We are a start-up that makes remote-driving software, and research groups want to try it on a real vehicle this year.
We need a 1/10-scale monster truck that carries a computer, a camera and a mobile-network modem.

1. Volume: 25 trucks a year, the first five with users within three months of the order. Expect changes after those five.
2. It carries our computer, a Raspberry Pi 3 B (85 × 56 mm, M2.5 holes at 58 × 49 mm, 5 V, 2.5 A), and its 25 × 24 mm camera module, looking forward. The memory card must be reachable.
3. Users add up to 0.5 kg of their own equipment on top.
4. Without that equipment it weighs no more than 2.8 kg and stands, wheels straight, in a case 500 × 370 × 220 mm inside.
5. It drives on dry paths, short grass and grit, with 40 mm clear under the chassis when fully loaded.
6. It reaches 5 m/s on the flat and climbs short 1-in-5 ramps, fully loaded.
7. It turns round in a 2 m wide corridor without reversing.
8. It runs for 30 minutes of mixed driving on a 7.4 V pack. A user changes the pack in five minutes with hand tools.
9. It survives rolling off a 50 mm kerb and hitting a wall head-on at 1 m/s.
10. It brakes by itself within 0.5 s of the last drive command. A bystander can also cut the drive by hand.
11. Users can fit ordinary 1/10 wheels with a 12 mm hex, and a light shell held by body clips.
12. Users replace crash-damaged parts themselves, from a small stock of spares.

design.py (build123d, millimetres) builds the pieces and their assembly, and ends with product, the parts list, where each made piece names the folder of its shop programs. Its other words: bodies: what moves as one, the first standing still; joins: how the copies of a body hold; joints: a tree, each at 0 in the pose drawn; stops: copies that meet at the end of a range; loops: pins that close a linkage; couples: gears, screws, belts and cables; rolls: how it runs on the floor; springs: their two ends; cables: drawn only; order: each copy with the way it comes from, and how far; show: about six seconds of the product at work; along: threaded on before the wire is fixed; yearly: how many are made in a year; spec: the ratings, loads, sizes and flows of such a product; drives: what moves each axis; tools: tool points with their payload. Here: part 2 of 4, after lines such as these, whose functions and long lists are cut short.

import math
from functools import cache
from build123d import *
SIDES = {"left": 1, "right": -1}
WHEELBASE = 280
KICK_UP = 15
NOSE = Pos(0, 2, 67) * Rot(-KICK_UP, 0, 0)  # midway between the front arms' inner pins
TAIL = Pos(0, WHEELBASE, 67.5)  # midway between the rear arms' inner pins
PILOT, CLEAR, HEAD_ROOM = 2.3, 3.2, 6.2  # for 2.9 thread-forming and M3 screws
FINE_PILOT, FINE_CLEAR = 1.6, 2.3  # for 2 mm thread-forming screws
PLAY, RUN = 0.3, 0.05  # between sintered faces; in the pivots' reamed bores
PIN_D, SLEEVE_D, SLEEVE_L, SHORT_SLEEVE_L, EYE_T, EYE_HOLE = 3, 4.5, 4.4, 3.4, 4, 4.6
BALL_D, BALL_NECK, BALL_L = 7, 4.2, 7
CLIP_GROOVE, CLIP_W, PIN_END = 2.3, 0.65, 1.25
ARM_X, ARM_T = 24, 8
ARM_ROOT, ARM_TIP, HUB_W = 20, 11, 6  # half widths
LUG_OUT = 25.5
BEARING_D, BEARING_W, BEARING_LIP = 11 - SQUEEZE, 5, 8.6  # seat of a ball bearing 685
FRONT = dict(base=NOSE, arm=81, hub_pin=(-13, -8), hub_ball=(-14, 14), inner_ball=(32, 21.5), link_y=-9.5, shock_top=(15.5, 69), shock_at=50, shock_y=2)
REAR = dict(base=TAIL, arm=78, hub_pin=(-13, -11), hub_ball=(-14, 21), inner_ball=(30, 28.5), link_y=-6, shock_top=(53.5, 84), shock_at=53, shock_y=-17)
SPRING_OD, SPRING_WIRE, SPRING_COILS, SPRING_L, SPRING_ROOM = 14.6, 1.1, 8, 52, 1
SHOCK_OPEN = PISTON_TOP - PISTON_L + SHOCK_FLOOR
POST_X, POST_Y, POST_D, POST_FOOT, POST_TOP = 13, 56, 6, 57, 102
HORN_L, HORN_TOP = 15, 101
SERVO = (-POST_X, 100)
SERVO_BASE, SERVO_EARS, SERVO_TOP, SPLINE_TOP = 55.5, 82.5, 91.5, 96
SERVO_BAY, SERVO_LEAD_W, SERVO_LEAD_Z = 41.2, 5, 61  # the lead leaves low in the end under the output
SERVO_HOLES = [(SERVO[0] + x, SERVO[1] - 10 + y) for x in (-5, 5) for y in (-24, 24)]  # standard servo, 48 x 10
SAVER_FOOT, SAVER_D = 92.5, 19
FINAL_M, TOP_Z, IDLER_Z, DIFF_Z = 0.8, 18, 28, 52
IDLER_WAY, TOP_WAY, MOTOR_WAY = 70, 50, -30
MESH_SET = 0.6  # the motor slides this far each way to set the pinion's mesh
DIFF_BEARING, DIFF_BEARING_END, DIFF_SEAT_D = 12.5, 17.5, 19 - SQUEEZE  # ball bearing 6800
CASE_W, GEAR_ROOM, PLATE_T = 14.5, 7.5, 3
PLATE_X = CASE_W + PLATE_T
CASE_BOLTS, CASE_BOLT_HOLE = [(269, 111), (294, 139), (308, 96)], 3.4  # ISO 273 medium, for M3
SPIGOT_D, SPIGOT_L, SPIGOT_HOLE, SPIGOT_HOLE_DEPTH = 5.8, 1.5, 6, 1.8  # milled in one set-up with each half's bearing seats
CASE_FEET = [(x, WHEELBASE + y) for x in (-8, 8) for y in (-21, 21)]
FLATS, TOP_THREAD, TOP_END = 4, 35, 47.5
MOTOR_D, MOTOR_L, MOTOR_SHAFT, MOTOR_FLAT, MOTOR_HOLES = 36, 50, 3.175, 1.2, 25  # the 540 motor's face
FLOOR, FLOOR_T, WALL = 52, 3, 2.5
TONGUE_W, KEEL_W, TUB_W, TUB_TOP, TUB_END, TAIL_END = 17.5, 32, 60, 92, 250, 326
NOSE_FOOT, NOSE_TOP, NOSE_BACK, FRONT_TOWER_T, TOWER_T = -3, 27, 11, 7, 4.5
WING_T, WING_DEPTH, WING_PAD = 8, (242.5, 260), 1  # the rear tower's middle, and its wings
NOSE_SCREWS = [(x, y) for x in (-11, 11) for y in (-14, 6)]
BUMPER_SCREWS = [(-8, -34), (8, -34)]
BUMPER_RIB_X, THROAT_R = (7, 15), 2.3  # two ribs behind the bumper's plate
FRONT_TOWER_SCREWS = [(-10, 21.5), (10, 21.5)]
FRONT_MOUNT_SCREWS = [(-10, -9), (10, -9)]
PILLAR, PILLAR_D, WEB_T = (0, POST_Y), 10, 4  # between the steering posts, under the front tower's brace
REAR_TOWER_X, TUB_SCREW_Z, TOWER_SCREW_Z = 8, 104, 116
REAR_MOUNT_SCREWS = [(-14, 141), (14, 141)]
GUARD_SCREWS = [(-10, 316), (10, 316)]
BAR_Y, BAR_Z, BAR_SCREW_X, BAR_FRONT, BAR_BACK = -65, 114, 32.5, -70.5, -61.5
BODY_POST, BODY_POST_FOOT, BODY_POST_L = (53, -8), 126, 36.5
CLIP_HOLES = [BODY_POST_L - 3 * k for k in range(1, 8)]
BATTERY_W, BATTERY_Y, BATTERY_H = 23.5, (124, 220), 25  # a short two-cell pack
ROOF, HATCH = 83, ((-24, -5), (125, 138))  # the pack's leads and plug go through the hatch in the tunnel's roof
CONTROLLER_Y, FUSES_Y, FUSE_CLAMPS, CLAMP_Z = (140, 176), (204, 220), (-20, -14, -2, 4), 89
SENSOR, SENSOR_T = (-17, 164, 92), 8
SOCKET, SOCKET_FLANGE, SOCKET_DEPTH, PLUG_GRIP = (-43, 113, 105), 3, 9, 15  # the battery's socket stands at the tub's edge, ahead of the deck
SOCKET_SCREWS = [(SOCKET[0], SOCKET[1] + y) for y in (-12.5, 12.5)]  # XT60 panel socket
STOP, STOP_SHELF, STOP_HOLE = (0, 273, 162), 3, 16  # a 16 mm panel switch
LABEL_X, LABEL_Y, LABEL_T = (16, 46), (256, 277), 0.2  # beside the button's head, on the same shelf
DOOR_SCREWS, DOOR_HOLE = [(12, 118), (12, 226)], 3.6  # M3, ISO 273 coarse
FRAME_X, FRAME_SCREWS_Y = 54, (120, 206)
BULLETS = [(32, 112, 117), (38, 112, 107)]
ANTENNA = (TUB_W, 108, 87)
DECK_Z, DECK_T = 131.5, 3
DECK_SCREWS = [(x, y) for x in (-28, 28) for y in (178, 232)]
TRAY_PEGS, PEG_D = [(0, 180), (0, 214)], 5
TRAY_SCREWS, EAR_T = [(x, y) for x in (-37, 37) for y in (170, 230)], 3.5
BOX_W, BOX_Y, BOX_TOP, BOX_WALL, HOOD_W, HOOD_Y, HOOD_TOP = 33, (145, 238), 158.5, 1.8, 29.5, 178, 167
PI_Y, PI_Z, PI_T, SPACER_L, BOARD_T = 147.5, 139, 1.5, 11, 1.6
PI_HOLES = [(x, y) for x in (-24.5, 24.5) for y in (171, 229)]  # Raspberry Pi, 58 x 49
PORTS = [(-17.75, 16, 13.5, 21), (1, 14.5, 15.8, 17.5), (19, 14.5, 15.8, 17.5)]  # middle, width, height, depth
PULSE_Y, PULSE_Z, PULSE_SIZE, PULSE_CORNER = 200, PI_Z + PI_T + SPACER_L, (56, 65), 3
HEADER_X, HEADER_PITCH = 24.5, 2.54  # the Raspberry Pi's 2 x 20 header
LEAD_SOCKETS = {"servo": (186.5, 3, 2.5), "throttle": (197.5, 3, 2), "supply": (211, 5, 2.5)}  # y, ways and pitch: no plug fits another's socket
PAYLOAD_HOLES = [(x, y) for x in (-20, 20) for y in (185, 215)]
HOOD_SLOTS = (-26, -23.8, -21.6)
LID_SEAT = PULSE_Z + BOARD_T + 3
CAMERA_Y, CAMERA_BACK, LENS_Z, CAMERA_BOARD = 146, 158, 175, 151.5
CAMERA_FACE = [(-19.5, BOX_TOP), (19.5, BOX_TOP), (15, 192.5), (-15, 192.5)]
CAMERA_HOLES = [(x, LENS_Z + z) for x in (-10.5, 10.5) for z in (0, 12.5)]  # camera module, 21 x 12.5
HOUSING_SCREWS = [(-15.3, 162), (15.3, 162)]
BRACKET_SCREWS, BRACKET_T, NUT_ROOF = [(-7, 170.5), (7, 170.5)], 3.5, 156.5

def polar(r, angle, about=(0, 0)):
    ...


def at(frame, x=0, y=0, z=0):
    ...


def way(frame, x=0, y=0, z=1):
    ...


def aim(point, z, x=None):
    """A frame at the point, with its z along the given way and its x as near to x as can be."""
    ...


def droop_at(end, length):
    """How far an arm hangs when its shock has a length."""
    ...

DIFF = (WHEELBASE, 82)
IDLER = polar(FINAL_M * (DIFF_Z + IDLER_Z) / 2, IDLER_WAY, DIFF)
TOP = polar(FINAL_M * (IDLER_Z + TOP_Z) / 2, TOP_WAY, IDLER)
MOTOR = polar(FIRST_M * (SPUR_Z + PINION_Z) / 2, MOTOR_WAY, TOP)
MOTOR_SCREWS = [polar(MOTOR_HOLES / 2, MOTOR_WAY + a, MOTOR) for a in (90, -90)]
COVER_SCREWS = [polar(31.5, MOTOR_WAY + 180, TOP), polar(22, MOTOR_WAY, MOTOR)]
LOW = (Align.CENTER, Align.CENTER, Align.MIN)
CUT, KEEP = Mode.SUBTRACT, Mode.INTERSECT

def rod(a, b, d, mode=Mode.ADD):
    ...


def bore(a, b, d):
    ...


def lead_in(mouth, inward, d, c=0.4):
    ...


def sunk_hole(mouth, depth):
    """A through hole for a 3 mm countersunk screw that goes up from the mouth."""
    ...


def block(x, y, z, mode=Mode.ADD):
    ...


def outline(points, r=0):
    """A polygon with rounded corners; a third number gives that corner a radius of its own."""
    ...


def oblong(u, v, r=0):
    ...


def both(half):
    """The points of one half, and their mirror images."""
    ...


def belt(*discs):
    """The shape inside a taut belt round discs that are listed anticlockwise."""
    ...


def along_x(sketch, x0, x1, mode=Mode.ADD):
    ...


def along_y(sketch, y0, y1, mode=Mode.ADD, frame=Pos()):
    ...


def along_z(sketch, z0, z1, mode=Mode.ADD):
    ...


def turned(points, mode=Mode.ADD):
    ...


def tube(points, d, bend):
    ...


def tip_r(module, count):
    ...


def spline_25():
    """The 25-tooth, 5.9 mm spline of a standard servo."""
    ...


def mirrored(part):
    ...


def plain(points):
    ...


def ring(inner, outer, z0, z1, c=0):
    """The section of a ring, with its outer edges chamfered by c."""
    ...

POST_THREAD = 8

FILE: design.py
@cache
def make_motor_plate():
    """Drawn flat: its x and y are the truck's y and z."""
    with BuildPart() as part:
        with BuildSketch():
            add(belt((*CASE_BOLTS[0], 5), (*CASE_BOLTS[2], 5), (*MOTOR, 19), (*TOP, 28)))
            add(belt((*COVER_SCREWS[0], 4.5), (*COVER_SCREWS[1], 4.5)))
            for centres, d in (([TOP], 8), (CASE_BOLTS + COVER_SCREWS, 3)):
                with Locations(*centres):
                    Circle(d / 2, mode=CUT)
            for centres, d in (([MOTOR], 13.4), (MOTOR_SCREWS, 3.4)):
                with Locations(*centres):
                    SlotCenterToCenter(2 * MESH_SET, d, rotation=MOTOR_WAY, mode=CUT)
        extrude(amount=PLATE_T)
    return part.part


def case_half(motor_side):
    """The +x half of the gear case, with the lugs of a rear arm and the buttress of its camber link."""
    room, front = tip_r(FINAL_M, DIFF_Z) + 0.8, WHEELBASE - LUG_OUT
    shafts = [(*IDLER, tip_r(FINAL_M, IDLER_Z) + 0.8), (*TOP, tip_r(FINAL_M, TOP_Z) + 0.7)]
    pin_z = TAIL.position.Z
    ball = at(TAIL, REAR["inner_ball"][0], REAR["link_y"] - BALL_L / 2, REAR["inner_ball"][1])
    with BuildPart() as part:
        rod((0, *DIFF), (CASE_W, *DIFF), 2 * room + 4)
        rod((0, *DIFF), (DIFF_BEARING_END + 1.5, *DIFF), 24)
        along_x(belt((*CASE_BOLTS[0], 4.2), (*CASE_BOLTS[2], 4.2), (*TOP, shafts[1][2] + 2), (*CASE_BOLTS[1], 4.2)), 0, GEAR_ROOM + 2)
        along_x(belt((*IDLER, 8), (*TOP, 8)), 0, CASE_W)
        for bolt in CASE_BOLTS:
            rod((0, *bolt), (CASE_W, *bolt), 9)
        along_x(outline([(front, 90), (266, 90), (266, TOWER_SCREW_Z + 4, 3), (front, TOWER_SCREW_Z + 4)]), 0, CASE_W - 1)  # seat of the tower
        block((0, CASE_W - 1), (265, CASE_BOLTS[0][0] + 4), (100, CASE_BOLTS[0][1] - 2))
        along_y(belt((12, ball.Z + 0.5, 7), (ball.X, ball.Z, 4.2)), front, ball.Y)
        bore(ball - Vector(0, 10, 0), ball, PILOT)
        for s in (1, -1):
            block((0, CASE_W - 1), (WHEELBASE + s * LUG_OUT, WHEELBASE + s * 15), (FLOOR + FLOOR_T, 76))
            y = sorted(WHEELBASE + s * v for v in (ARM_ROOT + PLAY, LUG_OUT))
            along_y(belt((8, pin_z, 7.5), (ARM_X, pin_z, 4.2)), *y)
            lead_in((ARM_X, WHEELBASE + s * LUG_OUT, pin_z), (0, -s, 0), PIN_D, 0.3)
        bore((ARM_X, front, pin_z), (ARM_X, WHEELBASE + LUG_OUT, pin_z), PIN_D)
        bore((0, *MOTOR), (CASE_W, *MOTOR), MOTOR_D + 1 + 2 * MESH_SET)
        bore((0, *DIFF), (DIFF_BEARING, *DIFF), 2 * room)
        bore((0, *DIFF), (DIFF_BEARING_END + 0.1, *DIFF), DIFF_SEAT_D)
        bore((0, *DIFF), (DIFF_BEARING_END + 2, *DIFF), 16)
        lead_in((DIFF_BEARING, *DIFF), (1, 0, 0), DIFF_SEAT_D)
        for y, z, r in shafts:
            bore((0, y, z), (GEAR_ROOM, y, z), 2 * r)
            bore((0, y, z), (GEAR_ROOM + BEARING_W, y, z), BEARING_D)
            bore((0, y, z), (CASE_W if motor_side and (y, z) == TOP else GEAR_ROOM + BEARING_W + 0.6, y, z), BEARING_LIP)
            lead_in((GEAR_ROOM, y, z), (1, 0, 0), BEARING_D)
        for bolt in CASE_BOLTS:  # spigots round the bolts line the halves up
            if motor_side:
                bore((0, *bolt), (SPIGOT_HOLE_DEPTH, *bolt), SPIGOT_HOLE)
                lead_in((0, *bolt), (1, 0, 0), SPIGOT_HOLE, 0.5)
            else:
                rod((-SPIGOT_L, *bolt), (0, *bolt), SPIGOT_D)
                bore((CASE_W - 2, *bolt), (CASE_W, *bolt), HEAD_ROOM)
            bore((-2, *bolt), (CASE_W, *bolt), CASE_BOLT_HOLE)
        for z in (TUB_SCREW_Z, TOWER_SCREW_Z):
            bore((REAR_TOWER_X, front, z), (REAR_TOWER_X, front + 10, z), PILOT)
        for x, y in CASE_FEET[2:]:
            bore((x, y, FLOOR), (x, y, FLOOR + 11.5), PILOT)
    return part.part


@cache
def make_left_gear_case():
    return case_half(True)


@cache
def make_right_gear_case():
    return mirrored(case_half(False))


COVER_LUG = 3


@cache
def make_gear_cover():
    with BuildPart() as part:
        along_x(belt((*TOP, 27.5), (*MOTOR, 18)), PLATE_X, 35.5)
        fillet(part.edges().group_by(Axis.X)[-1], 2)
        rod((PLATE_X, *TOP), (TOP_END + 2.5, *TOP), 15)
        along_x(belt((*COVER_SCREWS[0], 4), (*COVER_SCREWS[1], 4)), PLATE_X, PLATE_X + COVER_LUG)
        along_x(belt((*TOP, 25.8), (*MOTOR, 16.3)), PLATE_X, 33.6, CUT)
        bore((PLATE_X, *TOP), (TOP_END + 1, *TOP), 12)
        for screw in COVER_SCREWS:
            bore((PLATE_X, *screw), (PLATE_X + COVER_LUG, *screw), CLEAR)
    return part.part


# ---------------------------------------------------------------- chassis

def on_nose(y, z):
    p = at(NOSE, 0, y, z)
    return (p.Y, p.Z)


def door_outline(gap):
    with BuildSketch() as sketch:
        add(oblong((-BATTERY_W - 0.3 - gap, BATTERY_W + 0.3 + gap), (BATTERY_Y[0] - 0.3 - gap, BATTERY_Y[1] + 0.3 + gap), 0.5))
        add(belt(*[(*screw, 5 + gap) for screw in DOOR_SCREWS]))
    return sketch.sketch


def tub_body(inset, mode=Mode.ADD):
    """A narrow keel that flares into side pods."""
    with BuildPart() as body:
        along_y(outline(both([(KEEL_W - inset, FLOOR + (FLOOR_T if inset else 0), 2), (KEEL_W - inset, 68 + 0.7 * inset, 4),
                              (TUB_W - inset, 79 + 0.7 * inset, 4), (TUB_W - inset, 120)])), 20, TUB_END)
        along_z(outline(both([(TONGUE_W - inset, 35 - 4 * inset), (KEEL_W + 0.5 - inset, 46 - 4 * inset), (KEEL_W + 0.5 - inset, 72 + 0.4 * inset),
                              (TUB_W + 0.5 - inset, 100 + 0.4 * inset, 15),
                              (TUB_W + 0.5 - inset, 232 - 0.5 * inset, 15), (KEEL_W + 0.5 - inset, TUB_END - inset)])), 0, 130, KEEP)
    add(body.part, mode=mode)


@cache
def make_tub():
    top, (front, back) = FLOOR + FLOOR_T, BATTERY_Y
    under, over = on_nose(-24, NOSE_FOOT - FLOOR_T), on_nose(-24, NOSE_FOOT)
    run = 1 / math.tan(math.radians(KICK_UP))
    with BuildPart() as part:
        tub_body(0)
        tub_body(WALL, CUT)
        along_x(outline([(20, top), (47, top), (60, 70, 6), (72, 70, 6), (98, TUB_TOP, 10), (260, TUB_TOP), (260, 130), (20, 130)]), -70, 70, CUT)
        along_x(outline([under, (under[0] + (under[1] - FLOOR) * run, FLOOR), (50, FLOOR), (50, top), (over[0] + (over[1] - top) * run, top), over]),
                -TONGUE_W, TONGUE_W)  # nose plate
        along_z(outline(both([(KEEL_W - 4, TUB_END - 5), (TONGUE_W, TUB_END + 8), (TONGUE_W, TAIL_END, 5)])), FLOOR, top)  # tail plate
        along_y(outline(both([(24, TUB_TOP - 1), (14, TUB_SCREW_Z + 5, 4)])), TUB_END - WALL, TUB_END)
        block((-7, 7), (27.2, 64), (top - 0.5, 60))  # a spine stiffens the nose plate
        # the tower's brace is screwed to a pillar, and a web carries its thrust back to the battery tunnel
        rod((*PILLAR, top), (*PILLAR, POST_TOP), PILLAR_D)
        along_x(outline([(POST_Y, top), (front - 2, top), (front - 2, ROOF), (POST_Y + PILLAR_D, POST_TOP), (POST_Y, POST_TOP)]), -WEB_T / 2, WEB_T / 2)
        bore((*PILLAR, POST_TOP - 13), (*PILLAR, POST_TOP), PILOT)
        # battery tunnel
        block((-BATTERY_W - 2.5, BATTERY_W + 2.5), (front - 2.5, back + 2.5), (top, ROOF))
        block((-BATTERY_W - 0.4, BATTERY_W + 0.4), (front - 0.4, back + 0.4), (top, top + BATTERY_H + 0.3), CUT)
        along_z(oblong(*HATCH, 2), top + BATTERY_H, ROOF, CUT)
        for s in (1, -1):
            along_x(oblong((front + 10, back - 10), (top + 5, 74), 5), s * BATTERY_W - 3, s * BATTERY_W + 3, CUT)
            along_y(outline([(s * (BATTERY_W + 1), top - 1), (s * (KEEL_W - 1), top - 1), (s * (KEEL_W - 1), 69), (s * (TUB_W - 2), 80),
                             (s * (BATTERY_W + 1), 80)]), front - 2, front)
        for (x, y), wall in zip(DOOR_SCREWS, (front - 1, back + 1)):
            block((x - 7, x + 7), (wall, y + math.copysign(7, y - wall)), (top, 64))
            bore((x, y, FLOOR), (x, y, 62), 4)  # for an M3 insert
        # servo posts, steering post feet and seats of the side frames
        bay = [SERVO[1] - 10 + s * SERVO_BAY / 2 for s in (-1, 1)]
        for y in ((bay[0] - 8, bay[0]), (bay[1], front - 2)):
            block((SERVO[0] - 9, SERVO[0] + 9), y, (top, SERVO_EARS))
        block((SERVO[0] - SERVO_LEAD_W / 2, SERVO[0] + SERVO_LEAD_W / 2), (bay[1], front - 4), (top, SERVO_EARS), CUT)  # the lead drops in
        block((SERVO[0] - 9, SERVO[0]), (bay[1], front - 4), (top, SERVO_LEAD_Z + 5), CUT)  # and leaves sideways
        for x, y in SERVO_HOLES:
            bore((x, y, SERVO_EARS - 9), (x, y, SERVO_EARS), PILOT)
        along_z(door_outline(PLAY), FLOOR, top, CUT)
        for s in (1, -1):
            rod((s * POST_X, POST_Y, FLOOR), (s * POST_X, POST_Y, POST_FOOT), 10)
            bore((s * POST_X, POST_Y, FLOOR), (s * POST_X, POST_Y, POST_FOOT), CLEAR)
            lead_in((s * POST_X, POST_Y, FLOOR), (0, 0, 1), CLEAR, 1.85)
            bore((s * REAR_TOWER_X, TUB_END - WALL, TUB_SCREW_Z), (s * REAR_TOWER_X, TUB_END, TUB_SCREW_Z), CLEAR)
            for y in FRAME_SCREWS_Y:
                rod((s * FRAME_X, y, 78.5), (s * FRAME_X, y, TUB_TOP), 8.5)
                bore((s * FRAME_X, y, TUB_TOP - 10), (s * FRAME_X, y, TUB_TOP), PILOT)
        # the stand of the battery's socket
        x, y, z = SOCKET
        along_y(outline([(x - 4.5, 75.5), (x + 4.5, 72), (x + 4.5, z), (x - 4.5, z)]), y - 16.5, y + 16.5)
        along_x(oblong((y - 8.5, y + 8.5), (ROOF - 1, z + 5), 3), x - 5, x + 5, CUT)
        for screw in SOCKET_SCREWS:
            bore((*screw, z - 11), (*screw, z), PILOT)
        # the motor leads' bullet plugs snap sideways into a post
        (x0, y, z0), (x1, _, z1) = BULLETS
        along_y(belt((x0, z0, 5), (x1, z1, 5)), y, y + 5)
        along_y(outline([(x1 - 3, 70.5), (x1 + 3, 73), (x1 + 2, z1), (x1 - 2, z1)]), y, y + 5)
        for x, y, z in BULLETS:
            bore((x, y, z), (x, y + 5, z), 6.5)
            along_y(Pos(x, z) * outline([(0, -2.8), (2.6, -2.8), (5, -3.6), (12, -3.6), (12, 3.6), (5, 3.6), (2.6, 2.8), (0, 2.8)]), y, y + 5, CUT)
        bore((TUB_W - WALL - 1, *ANTENNA[1:]), ANTENNA, 6.5)
        for x, y in NOSE_SCREWS:
            sunk_hole(NOSE * Pos(x, y, NOSE_FOOT - FLOOR_T), FLOOR_T)
        for x, y in CASE_FEET + GUARD_SCREWS:
            sunk_hole(Pos(x, y, FLOOR), FLOOR_T)
    return part.part


@cache
def make_battery_door():
    with BuildPart() as part:
        along_z(door_outline(0), FLOOR, FLOOR + FLOOR_T)
        with Locations((0, sum(BATTERY_Y) / 2, FLOOR)):
            with GridLocations(1, 12, 1, 6):
                Box(28, 3, 2 * FLOOR_T, mode=CUT)
        for x, y in DOOR_SCREWS:
            bore((x, y, FLOOR), (x, y, FLOOR + FLOOR_T), DOOR_HOLE)
            lead_in((x, y, FLOOR), (0, 0, 1), CLEAR, 1.85)
    return part.part


@cache
def make_bulkhead():
    (bx, bz), face = FRONT["inner_ball"], FRONT["link_y"] + BALL_L / 2
    hanging_shock = (FRONT["shock_top"], polar(FRONT["shock_at"], -droop_at(FRONT, SHOCK_OPEN), (ARM_X, 0)))
    with BuildPart() as part:
        along_x(outline([(-42, NOSE_FOOT), (LUG_OUT, NOSE_FOOT), (LUG_OUT, 4), (NOSE_BACK, 7), (NOSE_BACK, NOSE_TOP), (-22, NOSE_TOP, 2), (-26, 7, 2),
                         (-42, 6, 2)]), -19, 19)
        for s in (1, -1):
            along_z(oblong(sorted((s * 15, s * 25)), (-47, -LUG_OUT - 0.5), 3), -4, 12, CUT)
            along_y(outline([(s * 18, 7), (s * 28, 7, 2), (s * (bx + 5.5), bz + 1, 4), (s * (bx + 1), NOSE_TOP, 3), (s * 18, NOSE_TOP)]), face, 4)
            bore((s * bx, face, bz), (s * bx, 4, bz), PILOT)
            bore(*[(s * x, FRONT["shock_y"], z) for x, z in hanging_shock], SPRING_OD + 2 * SPRING_ROOM)  # for the spring at full droop
            for end in (1, -1):
                along_y(belt((s * 17, 0.5, 3.4), (s * ARM_X, 0, 4.2)), *sorted((end * (ARM_ROOT + PLAY), end * LUG_OUT)))
                lead_in((s * ARM_X, end * LUG_OUT, 0), (0, -end, 0), PIN_D, 0.3)
            bore((s * ARM_X, -LUG_OUT, 0), (s * ARM_X, LUG_OUT, 0), PIN_D)
        along_y(oblong((-16, 16), (8, 16.5), 2), -30, NOSE_BACK, CUT)
        along_z(oblong((-6, 6), (-18, 18), 2), NOSE_FOOT, 9, CUT)
        for x, y in NOSE_SCREWS + BUMPER_SCREWS:
            bore((x, y, NOSE_FOOT), (x, y, 9), PILOT)
        for x, y in FRONT_MOUNT_SCREWS:
            bore((x, y, 16), (x, y, NOSE_TOP), PILOT)
        for x, z in FRONT_TOWER_SCREWS:
            bore((x, NOSE_BACK - 10, z), (x, NOSE_BACK, z), PILOT)
    return part.part


BRACE_T, NUT_SEAT = 4, NOSE_BACK + FRONT_TOWER_T + 1.5


@cache
def make_front_tower():
    """The shock tower, with the brace that holds the tops of the steering posts."""
    (x, z), back = FRONT["shock_top"], NOSE_BACK + FRONT_TOWER_T
    with BuildPart() as part:
        along_y(outline(both([(17, 17, 2), (19, 30), (x + 6, z + 1, 5), (x, z + 7, 3), (x - 6, z + 1, 3), (8, 62, 2)])), NOSE_BACK, back, frame=NOSE)
        along_z(outline(both([(17.5, 27), (17.5, POST_Y + 4.5, 4.4)])), POST_TOP, POST_TOP + BRACE_T)
        along_z(oblong((-8, 8), (34, POST_Y - 4), 3), POST_TOP, POST_TOP + BRACE_T, CUT)
        along_y(outline(both([(12, 46.5), (9.5, 58)]), 1.5), NOSE_BACK, back, CUT, NOSE)
        bore((*PILLAR, POST_TOP), (*PILLAR, POST_TOP + BRACE_T), CLEAR)
        for s in (1, -1):
            bore((s * POST_X, POST_Y, POST_TOP), (s * POST_X, POST_Y, POST_TOP + BRACE_T), CLEAR)
            rod(at(NOSE, s * x, FRONT["shock_y"] + SLEEVE_L / 2, z), at(NOSE, s * x, NUT_SEAT, z), 7)
            bore(at(NOSE, s * x, 0, z), at(NOSE, s * x, NUT_SEAT, z), CLEAR)
        for sx, sz in FRONT_TOWER_SCREWS:
            bore(at(NOSE, sx, NOSE_BACK, sz), at(NOSE, sx, back, sz), CLEAR)
    return part.part


MOUNT_T, SOCKET_SEAT = 3, BODY_POST_FOOT - 5


@cache
def make_front_body_mount():
    x, y = BODY_POST
    with BuildPart() as part:
        along_y(outline(both([(16, 99), (30, 102, 5), (x - 2, 108), (x - 2, 123), (47, 122, 3), (30, 111, 5)])), y - 6, y + 4)
        along_x(outline([(y + 3, 99.5), on_nose(-4.5, NOSE_TOP + 2), (y + 3, 110)]), -5.5, 5.5)  # gusset
        with Locations(NOSE):
            block((-15, 15), (-21, -4), (NOSE_TOP, NOSE_TOP + MOUNT_T))
            for sx, sy in FRONT_MOUNT_SCREWS:
                bore((sx, sy, NOSE_TOP), (sx, sy, NOSE_TOP + MOUNT_T), CLEAR)
        for s in (1, -1):
            rod((s * x, y, 107), (s * x, y, BODY_POST_FOOT), 8.6)
            bore((s * x, y, 100), (s * x, y, SOCKET_SEAT), 6)
            bore((s * x, y, 100), (s * x, y, BODY_POST_FOOT), CLEAR)
    return part.part


BODY_POST_SHAPE = [(0, 0), (4.2, 0), (3, 6), (3, BODY_POST_L - 0.8), (2.2, BODY_POST_L), (0, BODY_POST_L)]


@cache
def make_body_post():  # aluminium, as sintered nylon would snap at the clip holes
    with BuildPart() as part:
        turned(BODY_POST_SHAPE)
        bore((0, 0, 0), (0, 0, POST_THREAD), 3)  # M3
        bore((0, 0, 0), (0, 0, POST_THREAD + 1.5), 2.5)
        for z in CLIP_HOLES:
            bore((0, -4, z), (0, 4, z), 1.6)
    return part.part


@cache
def make_bumper():
    under, over = NOSE_FOOT - FLOOR_T, NOSE_FOOT
    with BuildPart() as part:
        along_x(outline([on_nose(-24.3, under), (*on_nose(-49, under), 2), (-64, 110.5), (-60, 110.5), (*on_nose(-46, over), 1),
                         on_nose(-24.3, over)]), -24, 24)
        along_y(outline(both([(21.5, 60), (23.6, 112)])), -70, 0, KEEP)
        for s in (1, -1):
            with Locations(NOSE):
                block((s * TONGUE_W, s * 25), (-40, -20), (-8, 0), CUT)
            rib = [(-61, 110.5), (-55.5, 110.5), on_nose(-28, 11), on_nose(-28, 7.2), (*on_nose(-42.3, 6.3), THROAT_R),
                   on_nose(-42.3, -4), on_nose(-48, -4)]
            along_x(outline(rib), *sorted(s * x for x in BUMPER_RIB_X))  # it bears on the bulkhead in a knock
            rod((s * BAR_SCREW_X, BAR_BACK, BAR_Z), (s * BAR_SCREW_X, -52, BAR_Z), 7)
            rod((s * (BAR_SCREW_X - 1), -56, BAR_Z - 1), (s * 18, -54.5, 98), 4.5)
        along_x(oblong((BAR_BACK, -55), (109.5, BAR_Z + 2.5), 1), -BAR_SCREW_X, BAR_SCREW_X)
        for s in (1, -1):
            bore((s * BAR_SCREW_X, BAR_BACK, BAR_Z), (s * BAR_SCREW_X, -52, BAR_Z), PILOT)
        for x, y in BUMPER_SCREWS:
            sunk_hole(NOSE * Pos(x, y, under), FLOOR_T)
    return part.part


@cache
def make_bull_bar():
    with BuildPart() as part:
        along_x(belt((BAR_FRONT + 3.1, BAR_Z, 2.9), (BAR_BACK - 3.1, BAR_Z, 2.9)), -63, 63)  # deeper than high
        fillet(part.edges().group_by(Axis.X)[0] + part.edges().group_by(Axis.X)[-1], 2)
        tube([(x, BAR_Y - 0.8, z) for x, z in both([(BAR_SCREW_X - 0.5, BAR_Z + 1), (13.5, 147)])], 6.4, 6)
        for s in (1, -1):
            tube([(s * 22, BAR_Y, 132), (s * 46.5, BAR_Y, 132), (s * 58.5, BAR_Y, BAR_Z + 0.5)], 5.2, 5)
            rod((s * BAR_SCREW_X, BAR_FRONT, BAR_Z), (s * BAR_SCREW_X, BAR_BACK, BAR_Z), 6.8)
            bore((s * BAR_SCREW_X, BAR_FRONT, BAR_Z), (s * BAR_SCREW_X, BAR_BACK, BAR_Z), CLEAR)
    return part.part


TOWER_BACK = TUB_END + TOWER_T
WING_FRONT, WING_BOLT_SEAT = TOWER_BACK - WING_T, WING_DEPTH[0] - WING_PAD


@cache
def make_rear_tower():
    """A plate between tub and gear case, with deep legs and wings: the shocks stand behind it, and twist them."""
    x, z = REAR["shock_top"][0], REAR["shock_top"][1] + TAIL.position.Z
    front, back = WING_DEPTH
    holes = [polar(-4.8 * k, 17, (x, z)) for k in range(3)]  # the shock's bolt, and two spare holes
    with BuildPart() as part:
        along_y(outline(both([(20, 90, 3), (22, 118, 8), (37, 141, 6), (x + 5.5, z - 3.5, 3.5), (x + 3.5, z + 5, 3.5), (36, 149, 10), (20, 146, 10)])),
                front, back)
        block((-45, 45), (front, TUB_END), (85, TOWER_SCREW_Z + 4), CUT)
        along_y(outline(both([(18, 136), (18, 150)]), 1), front, WING_FRONT, CUT)  # for the heads of the body mount's screws
        along_y(outline(both([(30, 85), (30, 104.5), (CASE_W, 104.5), (CASE_W, 126, 4), (20.5, 134, 4), (25, 152)])), TOWER_BACK, back, CUT)
        along_y(outline(both([(10, 123), (17, 135)]), 2), front, back, CUT)
        for s in (1, -1):
            along_y(belt((s * x, z, 4.2), (s * holes[2][0], holes[2][1], 2.8)), WING_BOLT_SEAT, front)
            rod((s * x, back, z), (s * x, WHEELBASE + REAR["shock_y"] - SLEEVE_L / 2, z), 7)
            for k, (hx, hz) in enumerate(holes):
                bore((s * hx, WING_BOLT_SEAT, hz), (s * hx, WHEELBASE, hz), CLEAR if k == 0 else 2.6)
            for sz in (TUB_SCREW_Z, TOWER_SCREW_Z):
                bore((s * REAR_TOWER_X, TUB_END, sz), (s * REAR_TOWER_X, TOWER_BACK, sz), CLEAR)
        for sx, sz in REAR_MOUNT_SCREWS:
            bore((sx, WING_FRONT, sz), (sx, TOWER_BACK, sz), CLEAR)
    return part.part


@cache
def make_rear_body_mount():
    back = TOWER_BACK + 6.5
    with BuildPart() as part:
        along_y(outline(both([(20, 136.5, 3), (24, 151, 4), (55, 157.5), (55, 162)])), TOWER_BACK, back)
        along_y(oblong((-8, 8), (142, 156), 3), TOWER_BACK, back, CUT)
        # the stop button's shelf
        sx, sy, sz = STOP
        along_z(outline(both([(15, back - 1), (15, sy + 12, 6)])), sz - STOP_SHELF, sz)
        wing_x, wing_y = LABEL_X[1] + 2, LABEL_Y[1] + 1  # the shelf runs on under the label
        along_z(outline([(14, back - 1), (wing_x, back - 1), (wing_x, wing_y, 3), (14, wing_y)]), sz - STOP_SHELF, sz)
        for x in (-15, 12.5):
            along_x(outline([(back - 1, 146), (sy + 6, sz - STOP_SHELF), (back - 1, sz - STOP_SHELF)]), x, x + 2.5)
        bore((sx, sy, sz - STOP_SHELF), STOP, STOP_HOLE + 0.4)
        for s in (1, -1):
            with Locations((s * 55, TOWER_BACK + 2.7, 157)):
                Cylinder(2.6, 12, align=LOW)
            bore((s * 55, TUB_END, 165.5), (s * 55, back + 2, 165.5), 1.6)
        for x, z in REAR_MOUNT_SCREWS:
            rod((x, TOWER_BACK, z), (x, TOWER_BACK + 9.5, z), 7)
            bore((x, TOWER_BACK, z), (x, TOWER_BACK + 9.5, z), PILOT)
    return part.part


@cache
def make_motor_guard():
    top = FLOOR + FLOOR_T
    with BuildPart() as part:
        front = WHEELBASE + LUG_OUT + PLAY  # in a knock it bears on the gear case
        along_x(outline([(front, top), (TAIL_END - 1, top), (TAIL_END - 1, top + 10, 1), (front + 6, top + 10, 4), (front + 4, 75), (front, 75)]),
                -TONGUE_W, TONGUE_W)
        for s in (1, -1):
            tube([(s * 12, 321, top + 5), (s * 22, 352, 76), (s * 26, 360, 112)], 8, 14)
        for z, half in ((112, 40), (92, 24)):
            rod((-half, 360 - (112 - z) * 8 / 36, z), (half, 360 - (112 - z) * 8 / 36, z), 8.6 if z > 100 else 5)
        for x, y in GUARD_SCREWS:
            bore((x, y, top), (x, y, top + 8.5), PILOT)
    return part.part


RAIL_T = 4


@cache
def make_left_side_frame():
    x = DECK_SCREWS[-1][0]
    with BuildPart() as part:
        along_y(outline([(BOX_W + 0.6, 140), (42, 138, 10), (53, 124, 20), (TUB_W, 102, 20), (TUB_W, TUB_TOP), (50, TUB_TOP), (49, 104, 20),
                         (43, 119, 15), (34, 125, 5), (x, 125), (x, DECK_Z), (BOX_W + 0.6, DECK_Z)]), 214, 221)
        along_z(oblong((FRAME_X - 4.5, FRAME_X + 4.5), (114, 218), 2), TUB_TOP, TUB_TOP + RAIL_T)
        along_z(oblong((x - 4, x + 4), (166, 237), 2), DECK_Z - 8, DECK_Z)
        rod((FRAME_X - 0.5, 130, TUB_TOP + 2.2), (x + 0.5, 170, DECK_Z - 4), 4.6)
        rod((FRAME_X - 0.5, 194, TUB_TOP + 2.2), (x + 0.5, 171.5, DECK_Z - 4.5), 4.2)
        for y in FRAME_SCREWS_Y:
            bore((FRAME_X, y, TUB_TOP), (FRAME_X, y, TUB_TOP + RAIL_T), CLEAR)
        for sx, y in TRAY_SCREWS[2:]:  # posts for the computer's tray
            along_z(belt((x, y, 3.6), (sx, y, 4)), DECK_Z - 8, DECK_Z)
            rod((sx, y, DECK_Z), (sx, y, DECK_Z + DECK_T), 7.6)
            bore((sx, y, DECK_Z - 8), (sx, y, DECK_Z + DECK_T), PILOT)
        for sx, y in DECK_SCREWS[2:]:
            bore((sx, y, DECK_Z - 8), (sx, y, DECK_Z), PILOT)
    return part.part


@cache
def make_right_side_frame():
    return mirrored(make_left_side_frame())


# ---------------------------------------------------------------- computer and camera

BOX_FOOT, BOX_SPLIT = DECK_Z + DECK_T, PI_Z + PI_T


@cache
def make_deck():
    with BuildPart() as part:
        along_z(oblong((-32, 32), (166, BOX_Y[1]), 4), DECK_Z, BOX_FOOT)
        for x, y in TRAY_PEGS:
            bore((x, y, DECK_Z), (x, y, BOX_FOOT), PEG_D + PLAY)
            lead_in((x, y, BOX_FOOT), (0, 0, -1), PEG_D + PLAY)
        along_z(Pos(*TRAY_PEGS[1]) * belt(*[(0, s * PLAY, (PEG_D + PLAY) / 2) for s in (1, -1)]), DECK_Z, BOX_FOOT, CUT)  # the far hole is a slot
        along_z(oblong((-20, -8), (186, 214), 3), DECK_Z, BOX_FOOT, CUT)
        for x, y in DECK_SCREWS:
            sunk_hole(Pos(x, y, BOX_FOOT) * Rot(180, 0, 0), DECK_T)
    return part.part


def box_shell(z0, z1):
    along_y(outline(both([(BOX_W, BOX_FOOT, 5), (BOX_W, BOX_TOP, 2.5)])), *BOX_Y)
    along_z(oblong((-BOX_W - 0.2, BOX_W + 0.2), BOX_Y, 3), z0, z1, KEEP)
    along_y(outline(both([(BOX_W - 2.2, BOX_FOOT + BOX_WALL, 3), (BOX_W - 2.2, BOX_TOP - BOX_WALL, 1)])), BOX_Y[0] + 2, BOX_Y[1] - 2, CUT)


@cache
def make_computer_tray():
    with BuildPart() as part:
        box_shell(BOX_FOOT, BOX_SPLIT)
        for x, y in PI_HOLES:
            rod((x, y, BOX_FOOT + 1), (x, y, PI_Z), 7)
            bore((x, y, BOX_FOOT), (x, y, PI_Z), 3.5)
        for x, y in TRAY_SCREWS:  # ears: the closed box comes off by their four screws
            along_z(oblong(sorted((math.copysign(BOX_W - 4.5, x), x + math.copysign(4, x))), (y - 4.5, y + 4.5), 2), BOX_FOOT, BOX_FOOT + EAR_T)
            bore((x, y, BOX_FOOT), (x, y, BOX_FOOT + EAR_T), CLEAR)
        for x, y in TRAY_PEGS:
            rod((x, y, DECK_Z + 0.5), (x, y, BOX_FOOT), PEG_D)
        for y in (190, 196, 202, 208):  # air inlets
            block((-19, -9), (y, y + 2.5), (BOX_FOOT, PI_Z), CUT)
        along_z(oblong((-9, 9), (BOX_Y[1] - 14, BOX_Y[1] + 6), 5), BOX_FOOT, BOX_SPLIT, CUT)  # a thumb draws the memory card
    return part.part

@cache
def make_computer_lid():
    with BuildPart() as part:
        box_shell(BOX_SPLIT, BOX_TOP)
        along_y(outline(both([(HOOD_W + 0.3, BOX_TOP - 1), (HOOD_W, HOOD_TOP, 2)])), HOOD_Y, BOX_Y[1] - 1)
        block((BOX_WALL - HOOD_W, HOOD_W - BOX_WALL), (HOOD_Y + BOX_WALL, BOX_Y[1] - 1 - BOX_WALL), (PULSE_Z, HOOD_TOP - BOX_WALL), CUT)
        for x, width, height, _ in PORTS:
            block((x - width / 2 - 0.25, x + width / 2 + 0.25), (BOX_Y[0], BOX_Y[0] + 2), (BOX_SPLIT, BOX_SPLIT + height + 0.25), CUT)
        for x, y in PI_HOLES:
            rod((x, y, PULSE_Z + BOARD_T), (x, y, (HOOD_TOP if y > HOOD_Y else BOX_TOP) - 1), 7.6)
            bore((x, y, LID_SEAT), (x, y, HOOD_TOP), 5.4)
            bore((x, y, PULSE_Z), (x, y, HOOD_TOP), 2.7)
        block((-21.5, 21.5), (166.5, HOOD_Y + 1), (NUT_ROOF - 2.5, BOX_TOP - 1))  # a pad for the camera's nuts
        for x, y in BRACKET_SCREWS:
            bore((x, y, PULSE_Z), (x, y, BOX_TOP), CLEAR)
            along_z(outline([polar(3.3, 60 * k, (x, y)) for k in range(6)]), PULSE_Z, NUT_ROOF, CUT)
        for x, y in PAYLOAD_HOLES:  # for M3 inserts: a payload stands on spacers, clear of the vents
            rod((x, y, HOOD_TOP - 6.5), (x, y, HOOD_TOP - 1), 7.6)
            bore((x, y, HOOD_TOP - 6.5), (x, y, HOOD_TOP), 4)
        for x in HOOD_SLOTS:
            block((x - 0.6, x + 0.6), (HOOD_Y, HOOD_Y + BOX_WALL), (HOOD_TOP - 6, HOOD_TOP - 2.2), CUT)
        along_x(oblong((180.5, 219.5), (153, 164.5), 1), -BOX_W - 1, BOX_WALL - HOOD_W + 0.2, CUT)  # the leads' window
        block((-8.5, 8.5), (163.5, 166), (PULSE_Z, BOX_TOP), CUT)  # the ribbon's slot
        for k in range(7):  # vents
            along_z(oblong((-15, 15), (188 + 5.5 * k, 190.2 + 5.5 * k), 1), HOOD_TOP - BOX_WALL, HOOD_TOP, CUT)
    return part.part


@cache
def make_pulse_board():
    with BuildPart() as part:
        with BuildSketch():
            RectangleRounded(*PULSE_SIZE, PULSE_CORNER)
            with Locations(*[(x, y - PULSE_Y) for x, y in PI_HOLES]):
                Circle(1.35, mode=CUT)
        extrude(amount=BOARD_T)
    return part.part


def camera_face(inset=0):
    (x0, z0), (x1, z1) = CAMERA_FACE[1:3]
    return outline(both([(x0 - inset, z0 + inset), (x1 - inset + 0.2 * bool(inset), z1 - inset, 2.8 - inset)]))


@cache
def make_camera_housing():
    with BuildPart() as part:
        along_y(camera_face(), CAMERA_Y, CAMERA_BACK)
        along_y(camera_face(1.6), CAMERA_Y + 1.8, CAMERA_BACK, CUT)
        bore((0, CAMERA_Y, LENS_Z), (0, CAMERA_BACK, LENS_Z), 7.9)
        bore((0, CAMERA_Y, LENS_Z), (0, CAMERA_Y + 0.7, LENS_Z), 10.5)
        for x, z in HOUSING_SCREWS:
            rod((x, CAMERA_Y + 1, z), (x, CAMERA_BACK, z), 5)
            bore((x, CAMERA_BACK - 5.5, z), (x, CAMERA_BACK, z), FINE_PILOT)
    return part.part


@cache
def make_camera_bracket():
    with BuildPart() as part:
        along_y(camera_face(), CAMERA_BACK, CAMERA_BACK + 2)
        along_z(outline(both([(13, CAMERA_BACK + 1), (13, HOOD_Y - 1)])), BOX_TOP, BOX_TOP + BRACKET_T)
        for x in (-13, 10.6):
            along_x(outline([(CAMERA_BACK + 1, BOX_TOP + 1), (HOOD_Y - 1, BOX_TOP + 1), (HOOD_Y - 1, BOX_TOP + BRACKET_T + 1), (CAMERA_BACK + 1, 182)]), x, x + 2.4)
        for x, z in CAMERA_HOLES:
            rod((x, CAMERA_BOARD + 1, z), (x, CAMERA_BACK, z), 4.4)
            bore((x, CAMERA_BOARD, z), (x, CAMERA_BACK + 0.5, z), FINE_PILOT)
        for x, z in HOUSING_SCREWS:
            bore((x, CAMERA_BACK, z), (x, CAMERA_BACK + 2, z), FINE_CLEAR)
        for x, y in BRACKET_SCREWS:
            bore((x, y, BOX_TOP), (x, y, BOX_TOP + BRACKET_T), CLEAR)
        block((-8.5, 8.5), (163, 166.5), (BOX_TOP, BOX_TOP + BRACKET_T), CUT)
        block((-8.5, 8.5), (CAMERA_BACK, CAMERA_BACK + 2), (BOX_TOP + BRACKET_T, 164.5), CUT)
    return part.part


# ---------------------------------------------------------------- bought units

@cache
def make_motor_can():
    with BuildPart() as part:
        turned([(1.62, -MOTOR_L - 4), (5, -MOTOR_L - 4), (5, -MOTOR_L), (MOTOR_D / 2 - 1, -MOTOR_L), (MOTOR_D / 2, 1 - MOTOR_L), (MOTOR_D / 2, -1),
                (MOTOR_D / 2 - 1, 0), (6.5, 0), (6.5, 3), (1.62, 3),
                (1.62, -6.8), (12, -6.8), (12, 4.8 - MOTOR_L), (1.62, 4.8 - MOTOR_L)])
        for s in (1, -1):
            bore((0, s * MOTOR_HOLES / 2, -6), (0, s * MOTOR_HOLES / 2, 0), 3)
            block((s * 9, s * 13), (-0.4, 0.4), (-MOTOR_L - 5, -MOTOR_L))  # terminals
            block((s * 11, s * 19), (-5, 5), (-42, -37), CUT)  # vents
    return part.part


@cache
def make_motor_rotor():
    r = MOTOR_SHAFT / 2
    with BuildPart() as part:
        turned([(0, -MOTOR_L - 3), (r, -MOTOR_L - 3), (r, 5 - MOTOR_L), (11.5, 5 - MOTOR_L), (11.5, -7), (r, -7), (r, 15.5), (0, 15.5)])
        block((MOTOR_FLAT, 2), (-2, 2), (4, 16), CUT)
    return part.part


@cache
def make_servo_case():
    with BuildPart() as part:
        along_z(oblong((-10, 10), (-30, 10), 1.5), SERVO_BASE, SERVO_TOP - 1.5)
        along_z(oblong((-9.5, 9.5), (-37.5, 17.5), 1.5), SERVO_EARS, SERVO_EARS + 2.5)
        block((-2.1, 2.1), (10, 13), (SERVO_LEAD_Z - 2.5, SERVO_LEAD_Z + 2.5))  # the lead's grommet
        along_z(belt((0, 0, 7), (0, -11, 5)), SERVO_TOP - 1.5, SERVO_TOP)
        bore((0, 0, SERVO_TOP - 8), (0, 0, SERVO_TOP), 6)
        bore((0, 0, SERVO_TOP - 8), (0, 0, SERVO_TOP - 5), 9)
        for x, y in SERVO_HOLES:
            bore((x - SERVO[0], y - SERVO[1], SERVO_EARS), (x - SERVO[0], y - SERVO[1], SERVO_TOP), 3.6)
    return part.part


@cache
def make_servo_output():
    with BuildPart() as part:
        turned([(0, SERVO_TOP - 7.9), (4.4, SERVO_TOP - 7.9), (4.4, SERVO_TOP - 5.1), (2.96, SERVO_TOP - 5.1), (2.96, SAVER_FOOT), (0, SAVER_FOOT)])
        along_z(spline_25(), SAVER_FOOT, SPLINE_TOP)
        bore((0, 0, SPLINE_TOP - 7), (0, 0, SPLINE_TOP), 3)
    return part.part


@cache
def make_servo_saver():
    with BuildPart() as part:
        rod((0, 0, SAVER_FOOT), (0, 0, HORN_TOP - 2), SAVER_D)
        along_z(belt((0, 0, 6), (-HORN_L, 0, 3.4)), HORN_TOP - 5.5, HORN_TOP)
        along_z(spline_25(), SAVER_FOOT, SPLINE_TOP, CUT)
        bore((0, 0, SAVER_FOOT), (0, 0, HORN_TOP), CLEAR)
        bore((-HORN_L, 0, SAVER_FOOT), (-HORN_L, 0, HORN_TOP), 3)  # M3
    return part.part


@cache
def make_fuse_block():
    with BuildPart() as part:
        along_z(oblong((-24, 8), FUSES_Y, 2), ROOF, ROOF + 13)
        for x in (-16, 0):  # mini blade fuses
            block((x - 5.5, x + 5.5), (FUSES_Y[1] - 6, FUSES_Y[1] - 2), (ROOF + 13, ROOF + 17))
        for x in FUSE_CLAMPS:  # screw clamps
            bore((x, FUSES_Y[0], CLAMP_Z), (x, FUSES_Y[0] + 7, CLAMP_Z), 3.2)
            bore((x, FUSES_Y[0] + 4, ROOF + 11), (x, FUSES_Y[0] + 4, ROOF + 13), 4)
    return part.part


@cache
def make_battery():
    with BuildPart() as part:
        block((-BATTERY_W, BATTERY_W), BATTERY_Y, (FLOOR + FLOOR_T, FLOOR + FLOOR_T + BATTERY_H))
        fillet(part.edges(), 2)
    return part.part


@cache
def make_speed_controller():
    with BuildPart() as part:
        along_z(oblong((-8, 24), CONTROLLER_Y, 2), ROOF, ROOF + 13)
        for k in range(7):
            block((-4.5 + 4 * k, -3.3 + 4 * k), (146, 170), (ROOF + 13, ROOF + 20))
    return part.part


@cache
def make_current_sensor():
    x, y, z = SENSOR
    with BuildPart() as part:
        along_y(oblong((x - 8, x + 8), (ROOF, z + 7), 1.5), y - SENSOR_T / 2, y + SENSOR_T / 2)
        bore((x, y - SENSOR_T / 2, z), (x, y + SENSOR_T / 2, z), 7)
    return part.part


STOP_THREAD, STOP_DEPTH = 10, 22


@cache
def make_stop_button():
    r = STOP_HOLE / 2
    with BuildPart() as part:
        turned([(0, -STOP_DEPTH), (r - 0.7, -STOP_DEPTH), (r - 0.7, -STOP_THREAD), (r, -STOP_THREAD), (r, 0), (9, 0), (9, 5), (6, 5), (6, 9), (12, 9),
                (12, 14), (0, 17.5, 24)])
        for x in (-3, 3):  # terminals
            block((x - 1.4, x + 1.4), (-0.25, 0.25), (-STOP_DEPTH - 4, -STOP_DEPTH))
    return part.part


@cache
def make_stop_label():
    with BuildPart() as part:
        along_z(oblong(LABEL_X, LABEL_Y, 2), STOP[2], STOP[2] + LABEL_T)
    return part.part


def xt60(inset=0):
    """The section of an XT60 connector, keyed by two cut corners."""
    w, h = 4.1 - inset, 7.8 - inset
    return outline(both([(w, -h), (w, h - 2.5), (w - 2.5, h)]))


@cache
def make_battery_socket():
    with BuildPart() as part:
        along_z(xt60(), -SOCKET_DEPTH, 0)
        along_z(oblong((-5.5, 5.5), (-16.5, 16.5), 3), 0, SOCKET_FLANGE)
        along_z(xt60(0.8), SOCKET_FLANGE - 7.5, SOCKET_FLANGE, CUT)
        for _, y in SOCKET_SCREWS:
            bore((0, y - SOCKET[1], 0), (0, y - SOCKET[1], SOCKET_FLANGE), CLEAR)
    return part.part


@cache
def make_battery_plug():
    with BuildPart() as part:
        along_z(xt60(0.8), SOCKET_FLANGE - 7.5, SOCKET_FLANGE)
        along_z(xt60(), SOCKET_FLANGE, SOCKET_FLANGE + PLUG_GRIP)
    return part.part


@cache
def make_bullet_plug():
    return plain([(1.4, -10), (3.6, -10), (4.2, -9), (4.2, 0), (3.25, 0), (3.25, 13), (2.5, 15), (1.4, 15), (1.4, 13), (0, 13), (0, -8), (1.4, -8)])


HEADER = [(middle - pins * HEADER_PITCH / 2, middle + pins * HEADER_PITCH / 2) for middle, pins in ((HEADER_X, 2), (PULSE_Y, 20))]


@cache
def make_computer():
    with BuildPart() as part:
        along_z(oblong((-28, 28), (PI_Y, PI_Y + 85), 3), PI_Z, BOX_SPLIT)
        block((-4, 10), (198, 212), (BOX_SPLIT, BOX_SPLIT + 1.2))  # processor
        block(*HEADER, (BOX_SPLIT, BOX_SPLIT + 2.5))
        block((-27, -6), (186, 190), (BOX_SPLIT, BOX_SPLIT + 5))  # camera socket
        block((-6, 6), (221, 235), (PI_Z - 1.4, PI_Z))  # memory card
        for x, y in PI_HOLES:
            bore((x, y, PI_Z), (x, y, BOX_SPLIT), 2.75)
    return part.part


PORT_FACE, USB_MOUTHS = BOX_Y[0] + 0.2, (4, 12.2)


@cache
def make_network_socket():
    x, width, height, depth = PORTS[0]
    with BuildPart() as part:
        block((x - width / 2, x + width / 2), (PORT_FACE, PORT_FACE + depth), (BOX_SPLIT, BOX_SPLIT + height))
        along_y(Pos(x, BOX_SPLIT) * outline(both([(2, 1), (2, 2.4), (3.2, 2.4), (3.2, 4), (6, 4), (6, 11)])), PORT_FACE, PORT_FACE + 14, CUT)  # RJ45
    return part.part


@cache
def make_usb_socket():
    _, width, height, depth = PORTS[1]
    with BuildPart() as part:
        along_y(oblong((-width / 2, width / 2), (0, height), 1), 0, depth)
        for z in USB_MOUTHS:  # USB type A
            block((-6.25, 6.25), (0, 9), (z - 2.55, z + 2.55), CUT)
            block((-5.5, 5.5), (0.6, 9), (z + 0.2, z + 1.9))
            for s in (1, -1):  # spring fingers
                block((s * 5.98, s * 6.25), (2, 7), (z - 1.2, z + 1.2))
    return part.part


@cache
def make_usb_plug():
    with BuildPart() as part:
        along_y(oblong((-8, 8), (-4.2, 4.2), 3), -18, -0.6)
        block((-6, 6), (-0.6, 8.5), (-2.25, 2.25))
        block((-5.7, 5.7), (0, 8.5), (0, 2), CUT)
        rod((0, -13, 0), (0, -13, -8), 5)
    return part.part


@cache
def make_lead_socket(name):
    """A side-entry JST socket with its keyed plug in it; its mouth lies at x = 0."""
    _, ways, pitch = LEAD_SOCKETS[name]
    half, (depth, high) = pitch * (ways + 1) / 2, {2.5: (11.5, 6), 2: (7.6, 4.8)}[pitch]  # XH, PH
    with BuildPart() as part:
        block((0, depth), (-half, half), (0, high))
        block((-2, 0), (0.6 - half, half - 0.6), (0.8, high - 0.8))
        block((-1, 5), (-1, 1), (high, high + 0.8))
    return part.part


@cache
def make_header_socket():
    with BuildPart() as part:
        block(*HEADER, (BOX_SPLIT + 2.5, PULSE_Z))
    return part.part


@cache
def make_camera():
    with BuildPart() as part:
        along_y(oblong((-12.5, 12.5), (LENS_Z - 9.4, LENS_Z + 14.5), 2), CAMERA_BOARD, CAMERA_BOARD + 1)
        block((-4.25, 4.25), (CAMERA_BOARD - 3, CAMERA_BOARD), (LENS_Z - 4.25, LENS_Z + 4.25))
        block((-8, 8), (CAMERA_BOARD + 1, CAMERA_BOARD + 3.5), (LENS_Z - 9.4, LENS_Z - 4))
        rod((0, CAMERA_Y + 0.3, LENS_Z), (0, CAMERA_BOARD, LENS_Z), 7.3)
        lead_in((0, CAMERA_Y + 0.3, LENS_Z), (0, 1, 0), 2.4, 1)
        for x, z in CAMERA_HOLES:
            bore((x, CAMERA_BOARD, z), (x, CAMERA_BOARD + 1, z), 2.2)
    return part.part


@cache
def make_modem():
    with BuildPart() as part:
        along_y(oblong((4, 23), (DECK_Z - 11, DECK_Z), 2), 160, 236)
    return part.part


@cache
def make_antenna():
    """A paddle on a swivel, with an SMA bulkhead socket that goes through the tub's side."""
    with BuildPart() as part:
        rod((-WALL - 5, 0, 0), (0, 0, 0), 6.35)
        rod((0, 0, 0), (4, 0, 0), 9)
        along_y(belt((5.5, -1, 4.2), (*polar(42, -58, (5.5, -1)), 5.5)), -3, 3)
    return part.part


@cache
def make_spacer():
    with BuildPart() as part:
        with BuildSketch():
            RegularPolygon(2.25, 6, major_radius=False)
        extrude(amount=SPACER_L)
        rod((0, 0, -5), (0, 0, 0), 2.5)
        bore((0, 0, SPACER_L - 6), (0, 0, SPACER_L), 2.5)
    return part.part


# ---------------------------------------------------------------- standard parts

def shank(d, length, point):
    return [(0, -length), (d * (0.1 if point else 0.38), -length), (d / 2, d * (point or 0.12) - length)]


def cross_recess(top, d):
    for turn in (0, 90):
        along_y(Pos(0, top) * outline(both([(0.15 * d, -0.45 * d), (0.5 * d, 0.01)])), -0.1 * d, 0.1 * d, CUT, Rot(0, 0, turn))


@cache
def make_pan_screw(d, length, tapping=False):
    head, high = (1.9 * d, 0.83 * d) if tapping else {2.5: (5, 2.1), 3: (5.6, 2.4)}[d]
    with BuildPart() as part:
        turned([*shank(d, length, 0.8 * tapping), (d / 2, 0), (head / 2, 0), (head / 2, 0.5 * high), (0.3 * head, high, 0.45 * head), (0, high)])
        cross_recess(high, d)
    return part.part


@cache
def make_sunk_screw(length, tapping):
    head = 6 if tapping else 6.72
    with BuildPart() as part:
        turned([*shank(3, length, 1.2 * tapping), (1.5, 1.5 - head / 2), (head / 2, 0), (0, 0)])
        cross_recess(0, 3)
    return part.part


@cache
def make_set_screw():
    with BuildPart() as part:
        turned([*shank(3, 4, 0), (1.5, 0), (0, 0)])
        with BuildSketch():
            RegularPolygon(0.75, 6, major_radius=False)
        extrude(amount=-1.5, mode=CUT)
    return part.part


@cache
def make_nut(d, flats, high):
    with BuildPart() as part:
        with BuildSketch():
            RegularPolygon(flats / 2, 6, major_radius=False)
            Circle(d / 2, mode=CUT)
        extrude(amount=high)
    return part.part


@cache
def make_lock_nut(d):
    flats, body, high = {3: (5.5, 2.4, 4), 4: (7, 3.2, 5)}[d]
    with BuildPart() as part:
        with BuildSketch():
            RegularPolygon(flats / 2, 6, major_radius=False)
        extrude(amount=body)
        with Locations((0, 0, body)):
            Cone(0.47 * flats, 0.4 * flats, high - body, align=LOW)
        bore((0, 0, 0), (0, 0, high), d)
    return part.part


@cache
def make_e_clip():
    with BuildPart() as part:
        turned(ring(CLIP_GROOVE / 2, 3, 0, 0.6))
        along_z(outline([(0, -0.97), (1, -0.97), (3.2, -1.2), (3.2, 1.2), (1, 0.97), (0, 0.97)]), 0, 0.6, CUT)
    return part.part


@cache
def make_ring(inner, outer, length, c=0):
    """Washers, dowels, bushes and bearing rings, by their diameters."""
    return plain(ring(inner / 2, outer / 2, 0, length, c))


@cache
def make_o_ring(inner, cord):
    with BuildPart() as part:
        Torus((inner + cord) / 2, cord / 2)
    return part.part


@cache
def make_insert(d, outer, length):
    return plain(ring(d / 2, outer / 2, -length, 0))


# ---------------------------------------------------------------- putting it together

places, bodies = {}, {"chassis": []}
joins, joints, loops, couples, stops, springs, rolling = [], [], [], [], [], [], []
X, Y, Z = Vector(1, 0, 0), Vector(0, 1, 0), Vector(0, 0, 1)
RIDE_HEIGHT = {f"{end} {side} arm": 0 for end in ("front", "rear") for side in SIDES}


# Every metal-to-metal thread that has no lock nut, but for shock caps, preload rings and the battery door's screws,
# takes thread-locking compound; it isn't listed as a join
def put(piece, place=Pos(), body="chassis"):
    places.setdefault(piece, []).append(place)
    bodies.setdefault(body, []).append(f"{piece}-{len(places[piece])}")
    return bodies[body][-1]


def step(copies, source=None, travel=25, **more):
    return {"put": [copies] if isinstance(copies, str) else list(copies), **({"from": list(source), "travel": travel} if source is not None else {}),
            **more}


def unit(name, steps, source=None, travel=40):
    """Builds the steps aside, and fits the result."""
    return [{"group": name, "steps": steps}, step("@" + name, source, travel)]


def screw(piece, point, out, body="chassis", travel=22):
    return step(put(piece, aim(point, out), body), out, travel)


def hinge(name, on, moves, point, axis, **more):
    joints.append({"name": name, "type": "hinge", "on": on, "moves": moves, "at": list(point), "axis": list(axis), **more})


def bearing(size, place, seat, fixed, turning, source):
    """A ball bearing that stands on the place: its outer ring is pressed into the seat."""
    outer, inner = put(f"Bearing {size} outer ring", place, fixed), put(f"Bearing {size} inner ring", place, turning)
    if seat:
        joins.append([outer, seat, "press"])
    return step([outer, inner], source, 20)


def pin_with_clips(piece, frame, half, body, clip_way):
    along = way(frame, 0, 1, 0)
    steps = [step(put(piece, aim(frame.position, along), body), along, 2 * half + 8)]
    for s in (1, -1):
        steps.append(step(put("E-clip", aim(frame.position + along * s * (half + PLAY + 0.025), along * s, -clip_way), body), clip_way, 8))
    return steps


def fit_link(piece, name, inner, outer, source, screws):
    """A rod with a ball end on each side. inner, outer: the ball's frame, whose z points to its screw's head, and its body."""
    (a, on), (b, to) = inner, outer
    normal = way(a) + way(b) * math.copysign(1, way(a).dot(way(b)))
    run = (b.position - a.position).normalized()
    normal = (normal - run * normal.dot(run)).normalized()
    steps = [step(put(piece, aim((a.position + b.position) / 2, run), name))]
    for (frame, body), inward in ((inner, run), (outer, -run)):
        steps.append(step([put("Ball end", aim(frame.position, normal, inward), name), put("Pivot ball", frame, body)], -inward, 10))
    joints.append({"name": name, "type": "ball", "on": on, "moves": name, "at": list(a.position), "axis": list(run)})
    loops.append({"type": "ball", "between": [name, to], "at": list(b.position), "axis": list(way(b))})
    return unit(name, steps, source, 30), [screw(each, at(frame, z=BALL_L / 2), way(frame), body) for each,
                                           (frame, body) in zip(screws, (inner, outer))]
